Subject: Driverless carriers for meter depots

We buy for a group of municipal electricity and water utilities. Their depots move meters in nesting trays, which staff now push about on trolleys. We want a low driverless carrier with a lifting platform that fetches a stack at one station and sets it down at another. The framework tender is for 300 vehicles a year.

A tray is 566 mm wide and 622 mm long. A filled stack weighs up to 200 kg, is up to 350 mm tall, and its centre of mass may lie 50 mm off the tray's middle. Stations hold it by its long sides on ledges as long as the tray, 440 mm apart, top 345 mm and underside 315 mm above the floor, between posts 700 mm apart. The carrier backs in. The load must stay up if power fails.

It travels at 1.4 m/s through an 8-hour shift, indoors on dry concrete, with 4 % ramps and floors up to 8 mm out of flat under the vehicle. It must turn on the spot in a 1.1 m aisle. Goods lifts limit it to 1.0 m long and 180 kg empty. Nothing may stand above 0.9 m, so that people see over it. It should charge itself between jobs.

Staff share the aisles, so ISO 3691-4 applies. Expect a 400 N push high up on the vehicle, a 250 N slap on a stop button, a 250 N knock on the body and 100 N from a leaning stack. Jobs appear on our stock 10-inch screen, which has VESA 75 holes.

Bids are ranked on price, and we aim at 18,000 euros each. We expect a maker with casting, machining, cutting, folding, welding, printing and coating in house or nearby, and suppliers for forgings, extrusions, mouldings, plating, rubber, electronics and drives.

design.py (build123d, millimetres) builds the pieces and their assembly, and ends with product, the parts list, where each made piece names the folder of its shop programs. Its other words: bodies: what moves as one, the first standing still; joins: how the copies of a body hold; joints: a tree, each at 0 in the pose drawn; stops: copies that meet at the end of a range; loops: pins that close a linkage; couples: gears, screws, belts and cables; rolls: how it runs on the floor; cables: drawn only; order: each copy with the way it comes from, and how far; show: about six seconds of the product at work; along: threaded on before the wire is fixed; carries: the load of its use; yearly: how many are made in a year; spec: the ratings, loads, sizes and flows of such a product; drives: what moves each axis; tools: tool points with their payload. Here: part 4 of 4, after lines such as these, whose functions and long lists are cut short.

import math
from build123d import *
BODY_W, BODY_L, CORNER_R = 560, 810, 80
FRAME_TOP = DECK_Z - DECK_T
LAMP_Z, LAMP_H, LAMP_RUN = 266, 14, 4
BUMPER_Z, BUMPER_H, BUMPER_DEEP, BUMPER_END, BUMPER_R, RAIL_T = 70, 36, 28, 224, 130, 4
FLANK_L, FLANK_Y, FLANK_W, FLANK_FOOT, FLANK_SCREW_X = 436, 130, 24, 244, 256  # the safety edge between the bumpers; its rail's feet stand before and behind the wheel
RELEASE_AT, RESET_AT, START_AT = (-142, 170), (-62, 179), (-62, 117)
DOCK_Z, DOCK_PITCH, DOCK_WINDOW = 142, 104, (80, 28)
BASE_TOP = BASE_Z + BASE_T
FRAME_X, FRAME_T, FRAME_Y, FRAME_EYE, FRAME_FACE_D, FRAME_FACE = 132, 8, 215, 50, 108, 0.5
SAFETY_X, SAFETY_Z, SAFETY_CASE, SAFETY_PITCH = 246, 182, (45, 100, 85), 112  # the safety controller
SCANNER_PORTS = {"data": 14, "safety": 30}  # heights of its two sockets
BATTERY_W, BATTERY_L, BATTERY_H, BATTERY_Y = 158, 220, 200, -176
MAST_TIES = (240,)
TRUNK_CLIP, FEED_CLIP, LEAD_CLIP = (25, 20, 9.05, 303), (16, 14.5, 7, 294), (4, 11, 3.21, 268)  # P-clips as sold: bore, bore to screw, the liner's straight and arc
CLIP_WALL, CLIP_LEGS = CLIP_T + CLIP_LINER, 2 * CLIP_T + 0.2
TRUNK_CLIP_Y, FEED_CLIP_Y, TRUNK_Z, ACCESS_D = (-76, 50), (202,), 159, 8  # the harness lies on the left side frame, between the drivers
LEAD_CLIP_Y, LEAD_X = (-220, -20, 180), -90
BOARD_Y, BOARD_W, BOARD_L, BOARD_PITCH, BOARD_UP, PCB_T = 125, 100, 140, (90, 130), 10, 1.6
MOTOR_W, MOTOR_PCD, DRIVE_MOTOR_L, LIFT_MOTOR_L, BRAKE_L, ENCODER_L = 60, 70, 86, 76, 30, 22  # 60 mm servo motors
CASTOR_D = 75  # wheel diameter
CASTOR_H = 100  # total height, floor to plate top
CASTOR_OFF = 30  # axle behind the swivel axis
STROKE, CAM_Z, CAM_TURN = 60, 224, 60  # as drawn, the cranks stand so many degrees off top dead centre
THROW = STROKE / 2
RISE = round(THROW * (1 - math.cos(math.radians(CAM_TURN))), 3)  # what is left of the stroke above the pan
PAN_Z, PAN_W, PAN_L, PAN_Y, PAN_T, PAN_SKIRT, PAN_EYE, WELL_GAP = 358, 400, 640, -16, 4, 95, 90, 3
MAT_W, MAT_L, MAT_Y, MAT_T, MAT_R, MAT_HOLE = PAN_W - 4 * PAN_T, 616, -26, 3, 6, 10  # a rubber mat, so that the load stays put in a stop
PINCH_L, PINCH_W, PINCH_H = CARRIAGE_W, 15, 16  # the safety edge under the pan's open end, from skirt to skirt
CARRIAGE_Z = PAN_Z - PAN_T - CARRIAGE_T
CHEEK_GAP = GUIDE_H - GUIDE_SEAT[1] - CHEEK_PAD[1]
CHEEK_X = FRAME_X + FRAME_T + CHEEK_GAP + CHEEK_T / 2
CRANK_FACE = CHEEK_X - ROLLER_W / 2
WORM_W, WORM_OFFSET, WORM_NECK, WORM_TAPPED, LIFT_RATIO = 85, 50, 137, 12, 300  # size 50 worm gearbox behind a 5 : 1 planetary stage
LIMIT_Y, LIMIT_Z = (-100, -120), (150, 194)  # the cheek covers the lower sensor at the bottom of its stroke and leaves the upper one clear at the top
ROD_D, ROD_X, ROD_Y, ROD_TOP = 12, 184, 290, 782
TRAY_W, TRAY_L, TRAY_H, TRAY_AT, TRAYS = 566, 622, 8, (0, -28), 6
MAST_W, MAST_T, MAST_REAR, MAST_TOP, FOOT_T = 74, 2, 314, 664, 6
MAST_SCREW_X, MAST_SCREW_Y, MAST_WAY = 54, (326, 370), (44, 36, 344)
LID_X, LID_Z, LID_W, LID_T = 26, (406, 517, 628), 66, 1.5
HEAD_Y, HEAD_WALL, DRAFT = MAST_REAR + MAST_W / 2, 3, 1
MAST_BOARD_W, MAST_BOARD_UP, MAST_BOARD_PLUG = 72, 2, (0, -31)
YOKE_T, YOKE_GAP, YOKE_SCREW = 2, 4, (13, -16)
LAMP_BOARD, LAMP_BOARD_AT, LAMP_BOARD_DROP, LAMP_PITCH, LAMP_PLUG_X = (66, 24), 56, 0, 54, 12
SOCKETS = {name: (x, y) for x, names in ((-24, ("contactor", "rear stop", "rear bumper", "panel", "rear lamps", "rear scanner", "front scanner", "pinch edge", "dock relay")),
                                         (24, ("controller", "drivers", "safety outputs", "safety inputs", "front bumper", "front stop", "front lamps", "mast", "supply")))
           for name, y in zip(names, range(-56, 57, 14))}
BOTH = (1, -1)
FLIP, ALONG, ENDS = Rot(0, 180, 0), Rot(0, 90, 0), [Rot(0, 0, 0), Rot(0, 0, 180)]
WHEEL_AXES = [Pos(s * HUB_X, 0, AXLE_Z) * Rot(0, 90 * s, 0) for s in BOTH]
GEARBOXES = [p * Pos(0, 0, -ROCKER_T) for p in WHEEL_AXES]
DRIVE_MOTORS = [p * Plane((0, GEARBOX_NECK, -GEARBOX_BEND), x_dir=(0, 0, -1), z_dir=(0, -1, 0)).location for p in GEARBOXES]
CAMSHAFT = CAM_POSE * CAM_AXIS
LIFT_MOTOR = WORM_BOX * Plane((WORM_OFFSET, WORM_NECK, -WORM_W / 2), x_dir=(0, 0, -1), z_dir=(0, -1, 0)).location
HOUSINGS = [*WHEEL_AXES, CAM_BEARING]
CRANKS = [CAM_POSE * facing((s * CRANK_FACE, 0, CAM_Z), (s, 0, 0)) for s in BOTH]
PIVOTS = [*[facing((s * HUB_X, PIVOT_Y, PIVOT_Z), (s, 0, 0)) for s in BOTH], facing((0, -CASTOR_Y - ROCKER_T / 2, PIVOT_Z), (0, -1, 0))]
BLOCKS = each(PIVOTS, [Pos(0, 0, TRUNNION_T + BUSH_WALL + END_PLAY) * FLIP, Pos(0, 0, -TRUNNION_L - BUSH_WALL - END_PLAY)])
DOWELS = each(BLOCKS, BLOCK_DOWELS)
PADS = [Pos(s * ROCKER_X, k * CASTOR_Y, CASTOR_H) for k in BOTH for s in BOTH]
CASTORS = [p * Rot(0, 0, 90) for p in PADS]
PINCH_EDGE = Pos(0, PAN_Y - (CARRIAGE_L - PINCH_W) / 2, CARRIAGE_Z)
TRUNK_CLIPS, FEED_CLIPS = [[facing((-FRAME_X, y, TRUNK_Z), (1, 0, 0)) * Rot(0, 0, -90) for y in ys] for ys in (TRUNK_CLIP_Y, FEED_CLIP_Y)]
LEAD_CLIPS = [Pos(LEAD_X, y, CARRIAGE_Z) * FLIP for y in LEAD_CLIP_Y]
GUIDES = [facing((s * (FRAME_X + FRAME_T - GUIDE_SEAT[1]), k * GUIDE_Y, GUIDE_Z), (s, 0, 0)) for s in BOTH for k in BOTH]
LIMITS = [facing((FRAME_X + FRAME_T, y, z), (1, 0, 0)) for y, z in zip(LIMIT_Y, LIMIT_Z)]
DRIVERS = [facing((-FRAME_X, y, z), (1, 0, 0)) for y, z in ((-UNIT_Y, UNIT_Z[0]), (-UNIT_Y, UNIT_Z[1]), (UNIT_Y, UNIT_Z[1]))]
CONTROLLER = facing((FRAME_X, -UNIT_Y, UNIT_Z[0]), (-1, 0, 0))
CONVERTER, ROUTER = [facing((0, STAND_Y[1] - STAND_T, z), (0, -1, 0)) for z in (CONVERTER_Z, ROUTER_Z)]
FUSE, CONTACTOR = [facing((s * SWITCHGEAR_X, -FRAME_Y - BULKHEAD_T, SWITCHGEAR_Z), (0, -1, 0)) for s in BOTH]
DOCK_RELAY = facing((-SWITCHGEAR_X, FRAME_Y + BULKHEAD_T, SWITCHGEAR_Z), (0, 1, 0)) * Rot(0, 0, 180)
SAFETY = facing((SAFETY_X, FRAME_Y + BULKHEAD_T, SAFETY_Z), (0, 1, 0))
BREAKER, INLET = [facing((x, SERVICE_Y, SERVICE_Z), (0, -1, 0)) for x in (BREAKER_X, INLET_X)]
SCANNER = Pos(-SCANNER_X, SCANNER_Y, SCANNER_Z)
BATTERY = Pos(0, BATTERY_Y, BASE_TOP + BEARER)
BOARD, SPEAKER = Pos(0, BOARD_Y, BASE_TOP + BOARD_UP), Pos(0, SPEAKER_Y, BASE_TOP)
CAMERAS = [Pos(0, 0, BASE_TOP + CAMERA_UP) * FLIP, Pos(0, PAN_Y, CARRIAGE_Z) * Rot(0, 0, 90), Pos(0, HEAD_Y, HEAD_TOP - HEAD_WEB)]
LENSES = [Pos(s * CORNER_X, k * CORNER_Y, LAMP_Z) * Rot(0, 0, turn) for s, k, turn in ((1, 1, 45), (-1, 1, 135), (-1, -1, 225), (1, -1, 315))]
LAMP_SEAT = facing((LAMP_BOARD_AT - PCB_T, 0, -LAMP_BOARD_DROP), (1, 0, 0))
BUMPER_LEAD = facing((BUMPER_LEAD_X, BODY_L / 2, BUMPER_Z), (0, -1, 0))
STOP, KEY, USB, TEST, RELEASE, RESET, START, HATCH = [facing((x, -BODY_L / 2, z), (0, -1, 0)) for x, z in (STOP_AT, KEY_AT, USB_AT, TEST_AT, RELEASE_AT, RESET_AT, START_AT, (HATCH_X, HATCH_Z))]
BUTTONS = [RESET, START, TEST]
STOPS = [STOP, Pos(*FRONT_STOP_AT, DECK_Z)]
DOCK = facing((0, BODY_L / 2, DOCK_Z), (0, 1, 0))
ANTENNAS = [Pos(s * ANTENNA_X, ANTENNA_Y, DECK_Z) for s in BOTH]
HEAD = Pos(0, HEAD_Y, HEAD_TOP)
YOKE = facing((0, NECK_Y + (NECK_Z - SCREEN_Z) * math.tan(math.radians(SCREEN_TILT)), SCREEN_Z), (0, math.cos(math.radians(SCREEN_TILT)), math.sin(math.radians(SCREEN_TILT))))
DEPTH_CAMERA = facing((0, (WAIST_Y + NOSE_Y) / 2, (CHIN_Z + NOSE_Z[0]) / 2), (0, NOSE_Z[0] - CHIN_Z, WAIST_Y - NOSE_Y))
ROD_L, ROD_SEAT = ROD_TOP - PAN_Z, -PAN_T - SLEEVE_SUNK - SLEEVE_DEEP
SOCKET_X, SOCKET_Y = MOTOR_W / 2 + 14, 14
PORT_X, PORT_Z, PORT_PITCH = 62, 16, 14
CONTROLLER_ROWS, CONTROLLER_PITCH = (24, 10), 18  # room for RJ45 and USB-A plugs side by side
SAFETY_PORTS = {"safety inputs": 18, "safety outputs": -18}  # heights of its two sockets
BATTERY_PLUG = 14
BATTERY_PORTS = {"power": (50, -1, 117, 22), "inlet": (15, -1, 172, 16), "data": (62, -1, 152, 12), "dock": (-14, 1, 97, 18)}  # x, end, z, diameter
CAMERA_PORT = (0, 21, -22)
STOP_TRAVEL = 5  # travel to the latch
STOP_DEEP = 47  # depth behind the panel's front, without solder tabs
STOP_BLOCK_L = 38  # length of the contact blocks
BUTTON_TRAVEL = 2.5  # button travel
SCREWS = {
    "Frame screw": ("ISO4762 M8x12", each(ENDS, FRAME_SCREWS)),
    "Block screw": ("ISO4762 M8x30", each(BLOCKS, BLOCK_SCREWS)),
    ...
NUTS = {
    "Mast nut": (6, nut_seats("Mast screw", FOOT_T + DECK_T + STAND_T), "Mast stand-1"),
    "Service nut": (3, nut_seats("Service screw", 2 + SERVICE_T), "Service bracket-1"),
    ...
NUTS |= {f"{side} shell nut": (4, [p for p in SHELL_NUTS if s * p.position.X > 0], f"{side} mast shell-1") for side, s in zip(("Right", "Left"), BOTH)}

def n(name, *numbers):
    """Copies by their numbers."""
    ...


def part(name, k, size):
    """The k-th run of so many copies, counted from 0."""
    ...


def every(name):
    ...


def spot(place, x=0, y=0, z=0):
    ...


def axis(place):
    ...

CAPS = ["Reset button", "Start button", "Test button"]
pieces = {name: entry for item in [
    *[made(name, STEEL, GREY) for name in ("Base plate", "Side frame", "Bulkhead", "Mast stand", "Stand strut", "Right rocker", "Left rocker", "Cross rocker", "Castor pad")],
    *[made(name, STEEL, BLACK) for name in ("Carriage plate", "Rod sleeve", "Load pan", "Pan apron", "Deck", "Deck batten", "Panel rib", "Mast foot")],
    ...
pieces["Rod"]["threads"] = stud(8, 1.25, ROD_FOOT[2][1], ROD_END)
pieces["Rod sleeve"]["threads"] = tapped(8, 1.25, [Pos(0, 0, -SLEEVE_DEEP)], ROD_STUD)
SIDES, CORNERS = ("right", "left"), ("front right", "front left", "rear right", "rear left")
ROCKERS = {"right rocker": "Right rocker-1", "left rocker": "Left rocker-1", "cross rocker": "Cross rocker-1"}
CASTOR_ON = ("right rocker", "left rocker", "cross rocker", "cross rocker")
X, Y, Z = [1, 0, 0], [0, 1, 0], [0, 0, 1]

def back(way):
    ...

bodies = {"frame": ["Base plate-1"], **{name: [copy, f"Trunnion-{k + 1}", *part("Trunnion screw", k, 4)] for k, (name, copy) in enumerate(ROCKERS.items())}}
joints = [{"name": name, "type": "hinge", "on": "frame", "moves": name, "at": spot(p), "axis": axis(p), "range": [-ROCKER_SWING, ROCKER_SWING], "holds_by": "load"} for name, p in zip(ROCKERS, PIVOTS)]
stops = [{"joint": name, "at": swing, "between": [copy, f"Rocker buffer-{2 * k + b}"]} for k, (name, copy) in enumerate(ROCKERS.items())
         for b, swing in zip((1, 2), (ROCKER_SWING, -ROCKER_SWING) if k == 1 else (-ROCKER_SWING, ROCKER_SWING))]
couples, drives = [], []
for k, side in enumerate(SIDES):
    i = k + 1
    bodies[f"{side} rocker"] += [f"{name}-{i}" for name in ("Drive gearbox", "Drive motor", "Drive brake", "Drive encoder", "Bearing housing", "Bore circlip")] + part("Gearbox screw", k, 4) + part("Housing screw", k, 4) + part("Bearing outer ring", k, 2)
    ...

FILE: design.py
for k, (corner_name, rocker) in enumerate(zip(CORNERS, CASTOR_ON)):
    swivel, wheel = f"{corner_name} swivel", f"{corner_name} castor"
    bodies[rocker] += [f"Castor pad-{k + 1}", f"Castor plate-{k + 1}", *part("Castor bolt", k, 4)]
    bodies[swivel], bodies[wheel] = n("Castor fork", k + 1), n("Castor wheel", k + 1)
    joints += [{"name": swivel, "type": "hinge", "on": rocker, "moves": swivel, "at": spot(CASTORS[k]), "axis": Z},
               {"name": wheel, "type": "hinge", "on": swivel, "moves": wheel, "at": spot(CASTORS[k], -CASTOR_OFF, 0, CASTOR_D / 2 - CASTOR_H), "axis": back(X)}]
bodies["camshaft"] = ["Camshaft-1", "Lift output-1", "Worm key-1", "Bearing spacer-3", *n("Shaft circlip", 3, 4), *n("Bearing inner ring", 5, 6), *[f"{name}-{i}" for name in ("Crank", "Crank key", "Set screw", "Follower stud", "Follower nut") for i in (1, 2)]]
bodies["lift rotor"] = ["Lift rotor-1"]
bodies["carriage"] = ["Carriage plate-1", "Load pan-1", "Pan apron-1", "Pan mat-1", "Pinch edge-1", "Shelf camera-1", *[f"{name}-{i}" for name in ("Lift cheek", "Rod sleeve", "Rod") for i in (1, 2)], *part("Guide runner", 0, 4),
                      *part("Camera screw", 1, 4), *part("Tray", 0, TRAYS), *[f"Lead clip {name}-{k + 1}" for name in ("band", "liner") for k in range(len(LEAD_CLIPS))], *every("Lead clip screw"), *every("Runner screw"), *every("Carriage screw"), *every("Pan screw")]
STOP_BODIES, SELECTORS = ("stop button", "front stop button"), {"key": ("Key switch lock-1", KEY), "release button": ("Release button-1", RELEASE)}
bodies |= {name: n("Stop head", k + 1) for k, name in enumerate(STOP_BODIES)} | {name: [copy] for name, (copy, _) in SELECTORS.items()} | {name.lower(): n(name, 1) for name in CAPS}
joints += [{"name": "lift cam", "type": "hinge", "on": "frame", "moves": "camshaft", "at": [0, 0, CAM_Z], "axis": X, "range": [-CAM_TURN, 180 - CAM_TURN]},
           {"name": "lift rotor", "type": "hinge", "on": "frame", "moves": "lift rotor", "at": spot(LIFT_MOTOR), "axis": Y},
           {"name": "lift", "type": "slide", "on": "frame", "moves": "carriage", "at": [0, 0, CARRIAGE_Z], "axis": Z, "range": [RISE - STROKE, RISE]},
           *[{"name": f"{side} roller", "type": "hinge", "on": "camshaft", "moves": f"{side} roller", "at": spot(p, y=THROW), "axis": X} for side, p in zip(SIDES, CRANKS)],
           *[{"name": name, "type": "slide", "on": "frame", "moves": name, "at": spot(p), "axis": back(axis(p)), "range": [0, STOP_TRAVEL]} for name, p in zip(STOP_BODIES, STOPS)],
           *[{"name": name, "type": "hinge", "on": "frame", "moves": name, "at": spot(p), "axis": Y, "range": [-90, 0]} for name, (_, p) in SELECTORS.items()],
           *[{"name": name.lower(), "type": "slide", "on": "frame", "moves": name.lower(), "at": spot(p), "axis": Y, "range": [0, BUTTON_TRAVEL]} for name, p in zip(CAPS, BUTTONS)]]
couples.append({"follows": "lift rotor", "drive": "lift cam", "ratio": LIFT_RATIO, "between": ["Lift rotor-1", "Lift output-1"], "unit": True})
# 0.64 N m x 300 x 0.45; 200 kg and the carriage ask 71 N m at half stroke. Both ends of the stroke are dead centres.
drives.append({"joint": "lift cam", "by": ["Lift motor-1", "Lift rotor-1"], "rated": 86, "peak": 130, "speed": 60, "brake": True})

joins = [*[[f"Side frame-{a}", f"Bulkhead-{b}", "weld"] for a in (1, 2) for b in (1, 2)],  # MIG fillets, in a fixture; then the rails' seats are milled, and the camshaft's bored in line
         *[[f"{name}-{k}", on, "weld"] for name, on in (("Stand strut", "Mast stand-1"), ("Rod sleeve", "Carriage plate-1"), ("Deck batten", "Deck-1")) for k in (1, 2)],
         ["Panel rib-1", "Rear cover-1", "weld"], ["Pan apron-1", "Load pan-1", "weld"],
         *[[copy, "Base plate-1", "press"] for copy in part("Block dowel", 0, len(DOWELS))],
         *[[copy, sheet, "press"] for name, (_, places, sheet) in NUTS.items() for copy in part(name, 0, len(places))],
         *[[f"Castor pad-{k + 1}", ROCKERS[rocker], "weld"] for k, rocker in enumerate(CASTOR_ON)],
         *[[f"{side} mast shell-1", other, "weld"] for side in ("Right", "Left") for other in ("Mast front-1", "Mast foot-1")],  # TIG, ground flush
         ["Right mast shell-1", "Left mast shell-1", "weld"],
         *[[f"Pivot bush-{k}", f"Pivot block-{k}", "press"] for k in range(1, 7)],
         *[[f"Bearing outer ring-{k}", f"Bearing housing-{(k + 1) // 2}", "press"] for k in range(1, 7)],
         *[[f"Bearing inner ring-{k}", f"Axle-{(k + 1) // 2}", "press"] for k in range(1, 5)],
         *[[f"Tread-{k}", f"Wheel hub-{k}", "overmould"] for k in (1, 2)],  # onto the blasted and primed rim
         ["Pinch edge-1", "Carriage plate-1", "glue"], ["Pan mat-1", "Load pan-1", "glue"],
         *[[f"{name} edge-{k}", f"{name} rail-{k}", "glue"] for name in ("Bumper", "Flank") for k in (1, 2)],
         *[[f"Corner lens-{k}", "Front cover-1" if k < 3 else "Rear cover-1", "glue"] for k in range(1, 5)],
         *[[f"Shaft circlip-{k + 1}", shaft, "snap"] for k, shaft in enumerate(("Axle-1", "Axle-2", "Camshaft-1", "Camshaft-1"))],
         ["Camera window-1", "Mast cap-1", "glue"],
         ["Tray-1", "Pan mat-1", "rests"], *[[f"Tray-{k + 1}", f"Tray-{k}", "rests"] for k in range(1, TRAYS)]]


def put(copies, way=Z, travel=60, down=0):
    """A step of the order; with down, the copies are first lowered so far from above."""
    moves = {"path": [[travel * v for v in way], [0, 0, down]]} if down else {"from": way, "travel": travel}
    return {"put": [copies] if isinstance(copies, str) else copies, **moves}


def fasten(name, k=0, size=None, more=1):
    """Steps that drive a run of screws, each along its own axis."""
    standard, places = SCREWS[name]
    ways = {}
    for copy in part(name, k, size or len(places)):
        ways.setdefault(tuple(axis(places[int(copy.rpartition("-")[2]) - 1])), []).append(copy)
    return [put(copies, list(way), float(standard.rpartition("x")[2]) + more) for way, copies in ways.items()]


def clinch(name):
    """Steps that press a run of nuts into their sheet."""
    ways = {}
    for k, place in enumerate(NUTS[name][1]):
        ways.setdefault(tuple(axis(place)), []).append(f"{name}-{k + 1}")
    return [put(copies, list(way), 3) for way, copies in ways.items()]


def group(name, first, *steps):
    return {"group": name, "steps": [{"put": [first] if isinstance(first, str) else first}, *steps]}


def bearing_group(k):
    inward = back(axis(HOUSINGS[k]))
    rings = [[f"Bearing outer ring-{i}", f"Bearing inner ring-{i}"] for i in (2 * k + 1, 2 * k + 2)]
    return [put(rings[1], inward), put(f"Bearing spacer-{k + 1}", inward), put(rings[0], inward), put(f"Bore circlip-{k + 1}", inward, 10)]


def pivot_steps(k):
    way = axis(PIVOTS[k])
    return [put(f"Trunnion-{k + 1}", way), *fasten("Trunnion screw", k, 4), put(f"@pivot {2 * k + 1}", way, 30), put(f"@pivot {2 * k + 2}", back(way), 30)]


def castor_steps(k):
    return [put([f"Castor {name}-{k + 1}" for name in ("plate", "fork", "wheel")], back(Z)),
            *[{"put": [copy], "path": [[0, 0, -13], [math.copysign(30, p.position.X - PADS[k].position.X), 0, 0], [0, 0, -90]]} for copy, p in zip(part("Castor bolt", k, 4), SCREWS["Castor bolt"][1][4 * k:])]]


def clip_steps(name, places):
    return [*[put([f"{name} band-{k + 1}", f"{name} liner-{k + 1}"], axis(p), 30) for k, p in enumerate(places)], *fasten(f"{name} screw")]


def switch_steps(name, moving, place, k=1):
    out = axis(place)
    return [put([f"{name} body-{k}", f"{name} {moving}-{k}"], out), put(f"{name} nut-{k}", back(out), 20), put(f"{name} contacts-{k}", back(out), 20)]


def cover_steps(k):
    way = (Y, back(Y))[k]
    return [put(f"Bumper rail-{k + 1}", way, 220), *fasten("Bumper screw", k, 5), put(f"Bumper edge-{k + 1}", way, 240),
            *[put(f"@lamp {i + 1}", back(axis(LENSES[i] * LAMP_SEAT)), 30) for i in (2 * k, 2 * k + 1)]]


KEY_WAY = axis(CAMSHAFT * ALONG)
order = [group(f"pivot {k + 1}", f"Pivot block-{k + 1}", put(f"Pivot bush-{k + 1}", axis(p), 15)) for k, p in enumerate(BLOCKS)]
for k, side in enumerate(SIDES):
    i, out = k + 1, axis(WHEEL_AXES[k])
    order += [group(f"{side} hub", f"Bearing housing-{i}", *bearing_group(k), put(f"Axle-{i}", out), put(f"Shaft circlip-{i}", back(out), 10)),
              group(f"{side} tyre", f"Wheel hub-{i}", put(f"Tread-{i}", out)),
              group(f"{side} drive", ROCKERS[f"{side} rocker"], put(f"Castor pad-{i}", back(Z)), *pivot_steps(k),
                    put([f"Drive {name}-{i}" for name in ("gearbox", "output", "motor", "rotor", "brake", "encoder")], back(out)), *fasten("Gearbox screw", k, 4),
                    put(f"Drive key-{i}", [round(v) for v in Plane(GEARBOXES[k]).x_dir], 6), put(f"@{side} hub", out), *fasten("Housing screw", k, 4),
                    put(f"@{side} tyre", out), *fasten("Wheel screw", k, 6), *castor_steps(k))]
order += [
    group("rear axle", "Cross rocker-1", put(n("Castor pad", 3, 4), back(Z)), *pivot_steps(2), *castor_steps(2), *castor_steps(3)),
    group("camshaft", "Camshaft-1", put(["Worm key-1", "Crank key-1"], KEY_WAY, 10)),
    *[group(f"crank {k + 1}", f"Crank-{k + 1}", put([f"Follower stud-{k + 1}", f"Follower roller-{k + 1}"], axis(p), 30), put(f"Follower nut-{k + 1}", back(axis(p)), 15)) for k, p in enumerate(CRANKS)],
    group("cam bearing", "Bearing housing-3", *bearing_group(2)),
    group("upper frame", "Bulkhead-1", put(n("Side frame", 1, 2), back(Y)), put("Bulkhead-2", back(Y)),
          *[put(f"Guide rail-{k + 1}", axis(p), 30) for k, p in enumerate(GUIDES)], *fasten("Rail screw", more=10), put(part("Guide runner", 0, 4), Z, 100),
          *clip_steps("Trunk clip", TRUNK_CLIPS), *clip_steps("Feed clip", FEED_CLIPS),
          put(part("Servo driver", 0, 3), X, 40), put("Controller-1", back(X), 40), *fasten("Unit screw"), put(n("Limit sensor", 1, 2), X), put(n("Sensor nut", 1, 2), X, 35),
          put("@cam bearing", X, 20), *fasten("Cam bearing screw"), put(part("Cam bearing nut", 0, 4), X, 40, 100),
          put([f"Lift {name}-1" for name in ("gearbox", "output", "motor", "rotor", "brake", "encoder")], back(X), 20), *fasten("Worm box screw"),
          put("@camshaft", X, 340), put("Shaft circlip-4", X, 30), put("Shaft circlip-3", back(X), 45), put("Crank key-2", KEY_WAY, 10),
          put("Crank guard-1", X, 35), put("Crank guard-2", back(X), 35), *fasten("Guard screw"),
          put("@crank 1", X, 30), put("@crank 2", back(X), 30), *fasten("Set screw", more=50),
          put("Lift cheek-1", X, 15, 90), put("Lift cheek-2", back(X), 15, 90), *fasten("Runner screw"),
          put(["Main fuse-1", "Contactor-1"], back(Y)), put(["Dock relay-1", "Safety controller-1"], Y), *fasten("Switchgear screw"),
          put("Scanner shelf-1", Y), put("Scanner shelf-2", back(Y)), *fasten("Shelf screw"), put(n("Laser scanner", 1, 2)), *fasten("Scanner screw")),
    group("stand", "Mast stand-1", *clinch("Mast nut"), put(n("Stand strut", 1, 2), back(Y), 30), put("Mast grommet-1", Z, 20),
          {"put": ["Converter-1", "Router-1"], "path": [[0, -8, 0], [170, 0, 0]]}, *fasten("Converter screw"), *fasten("Router screw")),
    group("service", "Service bracket-1", *clinch("Service nut")),
    *[group(f"flank {k + 1}", f"Flank rail-{k + 1}", put(f"Flank edge-{k + 1}", way)) for k, way in enumerate((X, back(X)))],
    *[group(f"lamp {k + 1}", f"Corner lens-{k + 1}", put(f"Lamp board-{k + 1}", back(axis(p * LAMP_SEAT)), 20), *fasten("Lamp screw", k, 2)) for k, p in enumerate(LENSES)],
    group("front", "Front cover-1", *clinch("Dock nut"), *cover_steps(0), put(["Dock block-1", "Dock plus contact-1", "Dock minus contact-1"], Y, 30), *fasten("Dock screw")),
    group("rear", "Rear cover-1", put("Panel rib-1", Y, 20), *clinch("Hatch nut"), *cover_steps(1),
          *switch_steps("Stop", "head", STOP), *switch_steps("Key switch", "lock", KEY), *switch_steps("Release", "button", RELEASE),
          *[put([f"Button body-{k + 1}", f"{name}-1"], back(Y)) for k, name in enumerate(CAPS)], put("USB socket-1", back(Y)), put([*part("Button nut", 0, len(BUTTONS)), "USB nut-1"], Y, 40)),
    group("deck", "Deck-1", put(n("Deck batten", 1, 2), back(Z), 20), *clinch("Pull nut"), put(n("Antenna", 1, 2) + n("Pull ring", 1, 2)), put(n("Antenna nut", 1, 2), back(Z), 15), *fasten("Pull screw"),
          *switch_steps("Stop", "head", STOPS[1], 2)),
    group("pan", "Load pan-1", put("Pan apron-1", Y, 20), put("Pan mat-1", Z, 20)),
    group("head", "Mast head-1", put(["Mast board-1", "Light ring-1"]), put("Mast cap-1"), *fasten("Cap screw"), put("Camera window-1"), put("Ceiling camera-1", back(Z), 80), *fasten("Head camera screw")),
    group("screen", "Screen-1", put("Screen yoke-1", back(axis(YOKE))), *fasten("Screen screw")),
    *[group(f"{side.lower()} shell", f"{side} mast shell-1", *clinch(f"{side} shell nut")) for side in ("Right", "Left")],
    group("nose", "Mast front-1", *clinch("Depth camera nut")),
    group("mast", "@right shell", put("@left shell", back(X)), put("@nose", Y), put("Mast foot-1", back(Z)), put("Depth camera-1", axis(DEPTH_CAMERA)), *fasten("Depth camera screw"), put("Mast cover-1", back(Y)), *fasten("Mast cover screw")),
    group("platform", "Carriage plate-1", put(n("Rod sleeve", 1, 2), back(Z)), put(["Shelf camera-1", "Pinch edge-1"], back(Z)),
          *fasten("Camera screw", 1, 4), *clip_steps("Lead clip", LEAD_CLIPS)),
    {"put": ["Base plate-1"]}, put(part("Block dowel", 0, len(DOWELS)), Z, 20), put(part("Rocker buffer", 0, 6) + part("Board standoff", 0, 6) + part("Camera standoff", 0, 4), Z, 20),
    put(["Safety board-1", "Floor camera-1", "Speaker-1"]), put("@service"), *fasten("Board screw"), *fasten("Camera screw", 0, 4), *fasten("Speaker screw"), *fasten("Bracket screw"),
    put("@right drive", Z, 220), put("@left drive", Z, 220), put("@rear axle", Z, 220), *fasten("Block screw"),
    put("@flank 1", Z, 200), put("@flank 2", Z, 200), *fasten("Flank screw"),
    put(["Main switch-1", "Charging inlet-1"], back(Y)), *fasten("Service screw"),
    put("@upper frame", Z, 200), *fasten("Frame screw"), put("@stand", Y, 100), *fasten("Stand screw", more=250),
    {"put": part("Mast tie", 0, len(MAST_TIES)), "in_place": "tied"},
    put(n("Battery bearer", 1, 2), Z, 320), put("Battery-1", Z, 300), *fasten("Battery screw"),
    put("@deck", Z, 110), *fasten("Deck screw"), put("@front", Y, 220), put("@rear", back(Y), 220), *fasten("Cover screw"), put("Hatch-1", back(Y)), *fasten("Hatch screw"),
    put("Side cover-1", X), put("Side cover-2", back(X)), *fasten("Side screw"),
    put("@mast"), *fasten("Mast screw"), put("@head"), put("Head spacer-1", X, 10), put("Head spacer-2", back(X), 10), *fasten("Head screw"), put("@screen", axis(YOKE)), *fasten("Yoke screw"),
    put("@platform", Z, 80), *fasten("Carriage screw"), put("@pan", Z, 110), *fasten("Pan screw"), put(n("Rod", 1, 2), Z, 55), *[put(copy) for copy in part("Tray", 0, TRAYS)],
]


def cable(d, colour, *corners, first="frame", last="frame", above=math.inf):
    """A cable that runs straight from corner to corner, with bends of 3.5 diameters' radius. What lies higher than above moves with its last end."""
    points = [Vector(p) for p in corners]
    ways = [(b - a).normalized() for a, b in zip(points, points[1:])]
    cuts = [0, *[3.5 * d * math.tan(math.radians(a.get_angle(b)) / 2) for a, b in zip(ways, ways[1:])], 0]
    room = [min(1, (b - a).length / max(p + q, 1e-6)) for a, b, p, q in zip(points, points[1:], cuts, cuts[1:])]
    cuts = [c * min(p, q) for c, p, q in zip(cuts, [1, *room], [*room, 1])]
    through = []
    for a, b, p, q, way in zip(points, points[1:], cuts, cuts[1:], ways):
        start, end = a + way * p, b - way * q
        through += [[last if v.Z > above else first, list(v), list(way)] for v in ([start, end] if (end - start).length > 1 else [end if b is points[-1] else start])]
    through[-1][0] = last
    return {"d": d, "finish": f"{colour} rubber", "through": through}


def lead(place, x, y, z, reach, way=(0, 0, 1)):
    """A socket's mouth, and the corner that lies so far in front of it."""
    return [spot(place, x, y, z), spot(place, x + reach * way[0], y + reach * way[1], z + reach * way[2])]


def port(unit, end, row, reach, z=PORT_Z, pitch=PORT_PITCH):
    return lead(unit, end * PORT_X, row * pitch, z, reach, (end, 0, 0))


def controller(end, column, row, reach):
    """A socket of the controller; its rows count from 0, upward."""
    return port(CONTROLLER, -end, row - 1.5, reach, CONTROLLER_ROWS[column], CONTROLLER_PITCH)


def signal(column, row, y):
    """From the controller's front, between battery and right gearbox, and forward to y."""
    start, turn = controller(1, column, row, 41 + 7 * column)
    return [start, turn, (35 + 6 * column, *turn[1:]), (35 + 6 * column, y, turn[2])]


def socket(name, z):
    return lead(BOARD, *SOCKETS[name], PCB_T, z - BASE_TOP - BOARD_UP - PCB_T)


def trunk(name, angle, y):
    """From the safety board through the trunk clips, where it lies at this angle, to y. It stays out of the battery's way."""
    x, z = TRUNK_X + TRUNK_R * math.cos(math.radians(angle)), TRUNK_Z + TRUNK_R * math.sin(math.radians(angle))
    start, top = socket(name, z)
    return [start, top, (x, top[1], z), (x, y, z)]


def battery(name, reach):
    x, end, z, _ = BATTERY_PORTS[name]
    return lead(BATTERY, x, end * (BATTERY_L / 2 + BATTERY_PLUG), z, reach, (0, end, 0))


def motor(place, length, power, reach):
    return lead(place, SOCKET_X, SOCKET_Y if power else -SOCKET_Y, 22 - length if power else -length - BRAKE_L - 2, reach)[::-1]


def lamp(k, side):
    return lead(LENSES[k] * LAMP_SEAT, side * LAMP_PLUG_X, 4 - LAMP_BOARD[1] / 2, PCB_T + 2, 18, (0, -1, 0))


def scanner(k, name, reach):
    return lead(ENDS[k] * SCANNER, 29, 0, SCANNER_PORTS[name], reach, (1, 0, 0))[::-1]


def safety(name, reach):
    return lead(SAFETY, 0, SAFETY_PORTS[name], SAFETY_CASE[2] + 6, reach)[::-1]


def behind_panel(place, deep, x=0):
    return lead(place, x, 0, -deep, 60 - deep, (0, 0, -1))


MAST_Y, FEED_X, LEAD_Z = MAST_WAY[2], FEED_CLIP[0] / 2 + CLIP_WALL - FRAME_X, CARRIAGE_Z - LEAD_CLIP[0] / 2 - CLIP_WALL
TRUNK_X, TRUNK_R = TRUNK_CLIP[0] / 2 + CLIP_WALL - FRAME_X, TRUNK_CLIP[0] / 2 - 2.7
PANEL = [((TEST, 33), (START, 33)), ((KEY, 45), (RESET, 33)), ((RESET, 33), (RELEASE, 45))]  # the looms from switch to switch
# Supply rails
#   48 V, 25 A, 50 A for seconds: battery > main fuse 40 A > main switch > contactor (6 mm2) > three servo drivers (4 mm2; a wheel's motor takes 11 A, 22 A peak).
#   48 V, 5 A: the contactor's inlet studs > converter (4 mm2), so that the controller stays on after a stop.
#   54.6 V, 20 A: charging inlet, or dock contacts > dock relay, > the battery's charging port, fused 30 A, which stays dead until it finds a charger.
#     The controller closes the dock relay only while the vehicle stands in its dock; at all other times both contacts are dead.
#   Plus and minus are drawn as one two-core cable, and the minus core runs past the fuse
#   24 V, 10 A: converter > safety board > fused outlets for controller, safety controller, scanners, screen and lamps, the drivers' logic and brakes, and the brake release.
#     The key closes the converter's remote input. With the key off there is no 24 V: the contactor is open, the brakes are on, and the battery gives under 0.5 W.
#   5 V, 3 A: controller > the four cameras, by USB.
# Left wheel: driver 1. Right wheel: driver 2. Lift: driver 3. Each feeds its motor and brake by one cable and reads its encoder by another.
# The safety controller reads both stop buttons, both bumper edges (each with a flank edge in series) and the pinch edge on two pulse-tested channels each, both scanners' OSSD pairs, the contactor's
# mirror contact, the reset button and the release. It gives the contactor's coil, both STO channels and the quick stop, and picks the scanners' fields by speed and direction.
#   A person in a field: the motors ramp down at 1.2 m/s2 (1.3 s and 1.03 m from 1.57 m/s); STO and brakes follow after 1.5 s. It drives on 2 s after the field clears.
#   A stop button, bumper, flank edge or pinch edge: STO, brakes and contactor at once, latched until the reset button, and only if the mirror contact shows the contactor open.
#   While the reset button is held, the vehicle may creep away from a pressed bumper at 0.1 m/s, or raise the pan off the pinch edge.
#     It creeps straight, never in a turn: a pressed flank edge reads as the bumper in series with it, and a turn could press it harder.
#   The release feeds the wheel drivers' brake release inputs past the safety controller, which then holds STO on: whatever is pressed, the vehicle can be pushed by hand.
# Limit sensors, start and test buttons are inputs of the controller. The scanners' Ethernet goes to it from the rear, and through the router from the front.
cables = [
    cable(10, "orange", *battery("power", 32), *lead(FUSE, 0, -14, 26, 87)[::-1]),
    cable(10, "orange", *lead(FUSE, 0, 14, 26, 103), *lead(BREAKER, 0, 22, -34, 36, (0, 1, 0))[::-1]),
    cable(10, "orange", *lead(BREAKER, 0, 22, -14, 35, (0, 1, 0)), (-90, -362, 203), (-179, -330, 201), lead(CONTACTOR, -11, 11, 56, 0)[0]),
    cable(8, "orange", *lead(CONTACTOR, -11, -11, 56, 40), (-135, -285, 130), *port(DRIVERS[0], -1, -1, 40)[::-1]),
    cable(8, "orange", *lead(CONTACTOR, 11, -11, 56, 27), (-116, -302, 229), port(DRIVERS[1], -1, 1, 0)[0]),
    cable(8, "orange", *lead(CONTACTOR, -11, -11, 56, 40), (FEED_X, -315, TRUNK_Z + 4), (FEED_X, 250, TRUNK_Z + 4), (-116, 250, 229), port(DRIVERS[2], 1, 1, 0)[0]),
    cable(8, "orange", *lead(CONTACTOR, 11, 11, 56, 27), (FEED_X, -302, TRUNK_Z - 4), (FEED_X, 260, TRUNK_Z - 4), (-100, 300, 125), *port(CONVERTER, -1, 0, 38)[::-1]),
    cable(8, "orange", *lead(INLET, 0, 22, -24, 25, (0, 1, 0)), (85, -315, 205), *battery("inlet", 35)[::-1]),
    cable(9, "orange", *battery("dock", 92), (-5, 200, 180), (-80, 300, 201), *lead(DOCK_RELAY, 11, -11, 56, 35)[::-1]),
    cable(9, "orange", *lead(DOCK_RELAY, -11, 11, 56, 50), (-90, 330, DOCK_Z), *lead(DOCK, 14, 0, -8, 45, (0, 0, -1))[::-1]),
    cable(4, "black", *socket("dock relay", 185), (-90, 239, 190), lead(DOCK_RELAY, 27, 0, 20, 0)[0]),
    cable(7, "red", *port(CONVERTER, 1, 0, 30), (92, 300, 85), (24, 230, 76), *socket("supply", 76)[::-1]),
    cable(7, "orange", *port(DRIVERS[0], 1, 1, 48), *motor(DRIVE_MOTORS[1], DRIVE_MOTOR_L, True, 178), last="left rocker"),

    cable(5, "green", *port(DRIVERS[0], 1, -1, 44), *motor(DRIVE_MOTORS[1], DRIVE_MOTOR_L, False, 236), last="left rocker"),
    cable(7, "orange", *port(DRIVERS[1], 1, 1, 48), (-20, -40, 229), (20, -30, 185), (30, 50, 170), (52, 85, 140), *motor(DRIVE_MOTORS[0], DRIVE_MOTOR_L, True, 45), last="right rocker"),
    cable(5, "green", *port(DRIVERS[1], 1, -1, 42), (20, -46, 175), (38, 60, 160), *motor(DRIVE_MOTORS[0], DRIVE_MOTOR_L, False, 70), last="right rocker"),
    cable(7, "orange", *port(DRIVERS[2], -1, 1, 48), (10, 40, 229), *motor(LIFT_MOTOR, LIFT_MOTOR_L, True, 70)),
    cable(5, "green", *port(DRIVERS[2], -1, -1, 42), (0, 46, 201), *motor(LIFT_MOTOR, LIFT_MOTOR_L, False, 120)),
    cable(6, "violet", *socket("drivers", 190), (-10, 240, 201), *port(DRIVERS[2], 1, -1, 28)[::-1]),
    cable(6, "violet", *port(DRIVERS[2], -1, 0, 44), (-70, 36, 215), (-70, 0, 195), (-70, -36, 215), *port(DRIVERS[1], 1, 0, 44)[::-1]),
    cable(6, "violet", *port(DRIVERS[1], -1, -1, 22), *port(DRIVERS[0], -1, 1, 22)[::-1]),
    cable(5, "grey", *signal(0, 0, SOCKETS["controller"][1] + BOARD_Y), socket("controller", 70)[0]),
    cable(8, "yellow", *socket("safety inputs", 140), (24, 290, 165), (130, 340, 200), *safety("safety inputs", 32)),
    cable(7, "yellow", *socket("safety outputs", 150), (14, 285, 150), (130, 340, 164), *safety("safety outputs", 32)),
    cable(4, "black", *trunk("contactor", 20, -239), *lead(CONTACTOR, 27, 0, 20, 33, (1, 0, 0))[::-1]),
    cable(5, "yellow", *trunk("rear stop", -20, -338), (-179, -338, 156), spot(STOP, 5, -14, -STOP_DEEP)),
    cable(5, "yellow", *socket("front stop", 125), (30, 270, 180), (135, 320, 180), *lead(STOPS[1], -5, -STOP_BLOCK_L / 2, 8 - STOP_DEEP, 25, (0, -1, 0))[::-1]),
    cable(5, "yellow", *trunk("rear bumper", -55, -345), *lead(ENDS[1] * BUMPER_LEAD, 0, 0, -RAIL_T, 60)[::-1]),
    cable(5, "yellow", *socket("front bumper", 90), (24, 230, 90), (60, 260, 72), *lead(BUMPER_LEAD, 0, 0, -RAIL_T, 90)[::-1]),
    *[cable(4, "yellow", *[spot(p, BODY_W / 2 + (RAIL_T + BUMPER_DEEP) / 2, y, BUMPER_Z) for y in (FLANK_L / 2, BUMPER_END)]) for p in ENDS],
    cable(5, "yellow", *trunk("rear scanner", -90, -290), (-100, -324, 158), (140, -324, 162), *scanner(1, "safety", 35)),
    cable(5, "grey", *controller(-1, 1, 1, 60), (128, -292, 160), *scanner(1, "data", 62)),
    cable(5, "yellow", *socket("front scanner", 140), (-60, 290, 170), *scanner(0, "safety", 70)),
    cable(5, "grey", *lead(ROUTER, -52, -5.5, 14, 45, (-1, 0, 0)), *scanner(0, "data", 50)),
    cable(4, "blue", *trunk("rear lamps", 90, -325), (-120, -335, 234), (-215, -345, 234), *lamp(2, -1)[::-1]),
    cable(4, "blue", *lamp(2, 1), (-190, -388, 236), (190, -388, 236), *lamp(3, -1)[::-1]),
    cable(4, "blue", *socket("front lamps", 115), (30, 280, 130), (100, 330, 228), (215, 330, 234), *lamp(0, -1)[::-1]),
    cable(4, "blue", *lamp(0, 1), (190, 392, 228), (110, 378, 228), (-190, 378, 240), *lamp(1, -1)[::-1]),
    *[cable(3, "black", *behind_panel(a, p, -2), *behind_panel(b, q, 2)[::-1]) for (a, p), (b, q) in PANEL],
    cable(5, "black", *trunk("panel", 55, -325), (-142, -325, RELEASE_AT[1] + 6), spot(RELEASE, 0, 6, -45)),
    cable(5, "grey", *behind_panel(START, 33), (-40, -335, 185), (108, -330, 190), *controller(-1, 1, 3, 60)[::-1]),
    cable(4, "yellow", spot(PINCH_EDGE, LEAD_X, PINCH_W / 2, LEAD_Z - CARRIAGE_Z), (LEAD_X, 205, LEAD_Z), first="carriage", last="carriage"),
    cable(4, "yellow", *socket("pinch edge", 200), (-30, 215, 200), (-40, 270, 225), (LEAD_X, 250, LEAD_Z - 50), (LEAD_X, 250, LEAD_Z), (LEAD_X, 205, LEAD_Z), last="carriage", above=FRAME_TOP),
    cable(4, "grey", *lead(USB, 0, 0, -33, 42, (0, 0, -1)), (-50, -322, 198), (108, -316, 198), *controller(-1, 0, 2, 55)[::-1]),
    cable(4, "violet", *battery("data", 16), (108, -316, 215), *controller(-1, 0, 3, 45)[::-1]),
    *[cable(4, "black", *lead(p, 0, 0, CHEEK_GAP - 52, 13, (0, 0, -1)), (104, -232 - 8 * k, LIMIT_Z[k]), *controller(-1, 1 - k, 2 - k, 20 + 8 * k)[::-1]) for k, p in enumerate(LIMITS)],
    cable(4, "grey", *signal(0, 3, 40), *lead(CAMERAS[0], *CAMERA_PORT, 19, (0, 1, 0))[::-1]),
    cable(4, "grey", *signal(1, 3, 50), (0, 100, 150), (-50, 100, 230), (-60, 40, 262), *lead(CAMERAS[1], *CAMERA_PORT, 39, (0, 1, 0))[::-1], last="carriage", above=FRAME_TOP),
    cable(4, "black", *signal(1, 0, 225), (0, 250, 95), *lead(SPEAKER, 0, 0, 32, 25)[::-1]),
    cable(5, "grey", *signal(1, 1, 250), (85, 330, 150), *lead(ROUTER, 52, -5.5, 14, 33, (1, 0, 0))[::-1]),
    *[cable(3, "black", *lead(ROUTER, s * 52, 5.5, 14, 45, (s, 0, 0)), (s * 110, 330, 200), (s * 170, 320, 246), *lead(p, 0, 0, -11, 28, (0, 0, -1))[::-1]) for s, p in zip(BOTH, ANTENNAS)],
    cable(5, "grey", *signal(1, 2, 260), (10, MAST_Y + 2, 130), (10, MAST_Y + 2, 540), *lead(YOKE, 3, 0, YOKE_GAP + YOKE_T, 45, (0, 0, -1))[::-1]),
    cable(4, "red", *socket("mast", 100), (12, 230, 100), (-4, MAST_Y + 2, 140), (-4, MAST_Y + 2, 540), *lead(YOKE, -4, 0, YOKE_GAP + YOKE_T, 45, (0, 0, -1))[::-1]),
    cable(4, "blue", *socket("mast", 106), (4, 230, 106), (-12, MAST_Y - 10, 150), (-12, MAST_Y - 10, 560), *lead(HEAD, *MAST_BOARD_PLUG, MAST_BOARD_UP, 100, (0, 0, -1))[::-1]),
    cable(4, "grey", *signal(0, 2, 250), (12, MAST_Y - 10, 125), (12, MAST_Y - 10, 590), (0, HEAD_Y + 33, 640), *lead(CAMERAS[2], *CAMERA_PORT, 12, (0, 1, 0))[::-1]),
    cable(4, "grey", *signal(0, 1, 270), (2, MAST_Y - 10, 120), (2, MAST_Y - 10, 470), *lead(DEPTH_CAMERA, 0, 0, 0, 45, (0, 0, -1))[::-1]),
]


product = {
    "name": "Compact warehouse AGV with tray",
    "yearly": 300,
    "pieces": pieces,
    "bodies": bodies,
    "joins": joins,
    "joints": joints,
    "stops": stops,
    "loops": [{"between": ["carriage", "right roller"], "type": "slot", "at": spot(CRANKS[0], 0, THROW, CHEEK_X - CRANK_FACE), "axis": X, "along": Y}],
    "couples": couples,
    "drives": drives,
    "tools": [{"on": "Load pan-1", "at": [0, PAN_Y, PAN_Z + MAT_T], "payload_kg": 200}],
    "rolls": {"along": Y, "wheels": [[f"{side} wheel", f"Tread-{k + 1}"] for k, side in enumerate(SIDES)] + [[f"{name} castor", f"Castor wheel-{k + 1}"] for k, name in enumerate(CORNERS)]},
    "cables": cables,
    "order": order,
    "show": [{"light": True, "seconds": 0.3}, {"move": {"roll": 600}, "seconds": 1.3}, {"move": {"lift cam": 180 - CAM_TURN}, "seconds": 1.1}, {"move": {"lift cam": -CAM_TURN}, "seconds": 1.5},
             {"move": {"roll": 0}, "seconds": 1.3}, {"move": {"lift cam": 0}, "seconds": 0.5}],
    "carries": [{"on": ["Load pan-1"], "newtons": 2000}],
    # 144 W is the mean over a shift: 94 for electronics, brakes and contactor, 50 for driving half of the time.
    "spec": {"grams": 160000, "volts": 48, "watts": 144, "run_hours": 8, "mates": [["Screen yoke-1", "VESA 75"]],
             # A person who pushes it by the mast; a slap on the stop button; a knock on a cover; a full stack of trays against a rod
             "loads": [{"on": "Right mast shell-1", "newtons": 400, "way": Y, "at": [MAST_W / 2, HEAD_Y, LID_Z[2]]},
                       {"on": "Stop body-1", "newtons": 250, "way": Y, "at": spot(STOP)},
                       {"on": "Rear cover-1", "newtons": 250, "way": Y, "at": [0, -BODY_L / 2, LAMP_Z]},
                       {"on": "Rod-1", "newtons": 100, "way": Y, "at": [ROD_X, ROD_Y, PAN_Z + ROD_L / 2]}],
             "work": [{"drive": "lift cam", "by": "motor", "out": "lift", "travel": STROKE, "newtons": 2000, "rated": 86000}]},
}
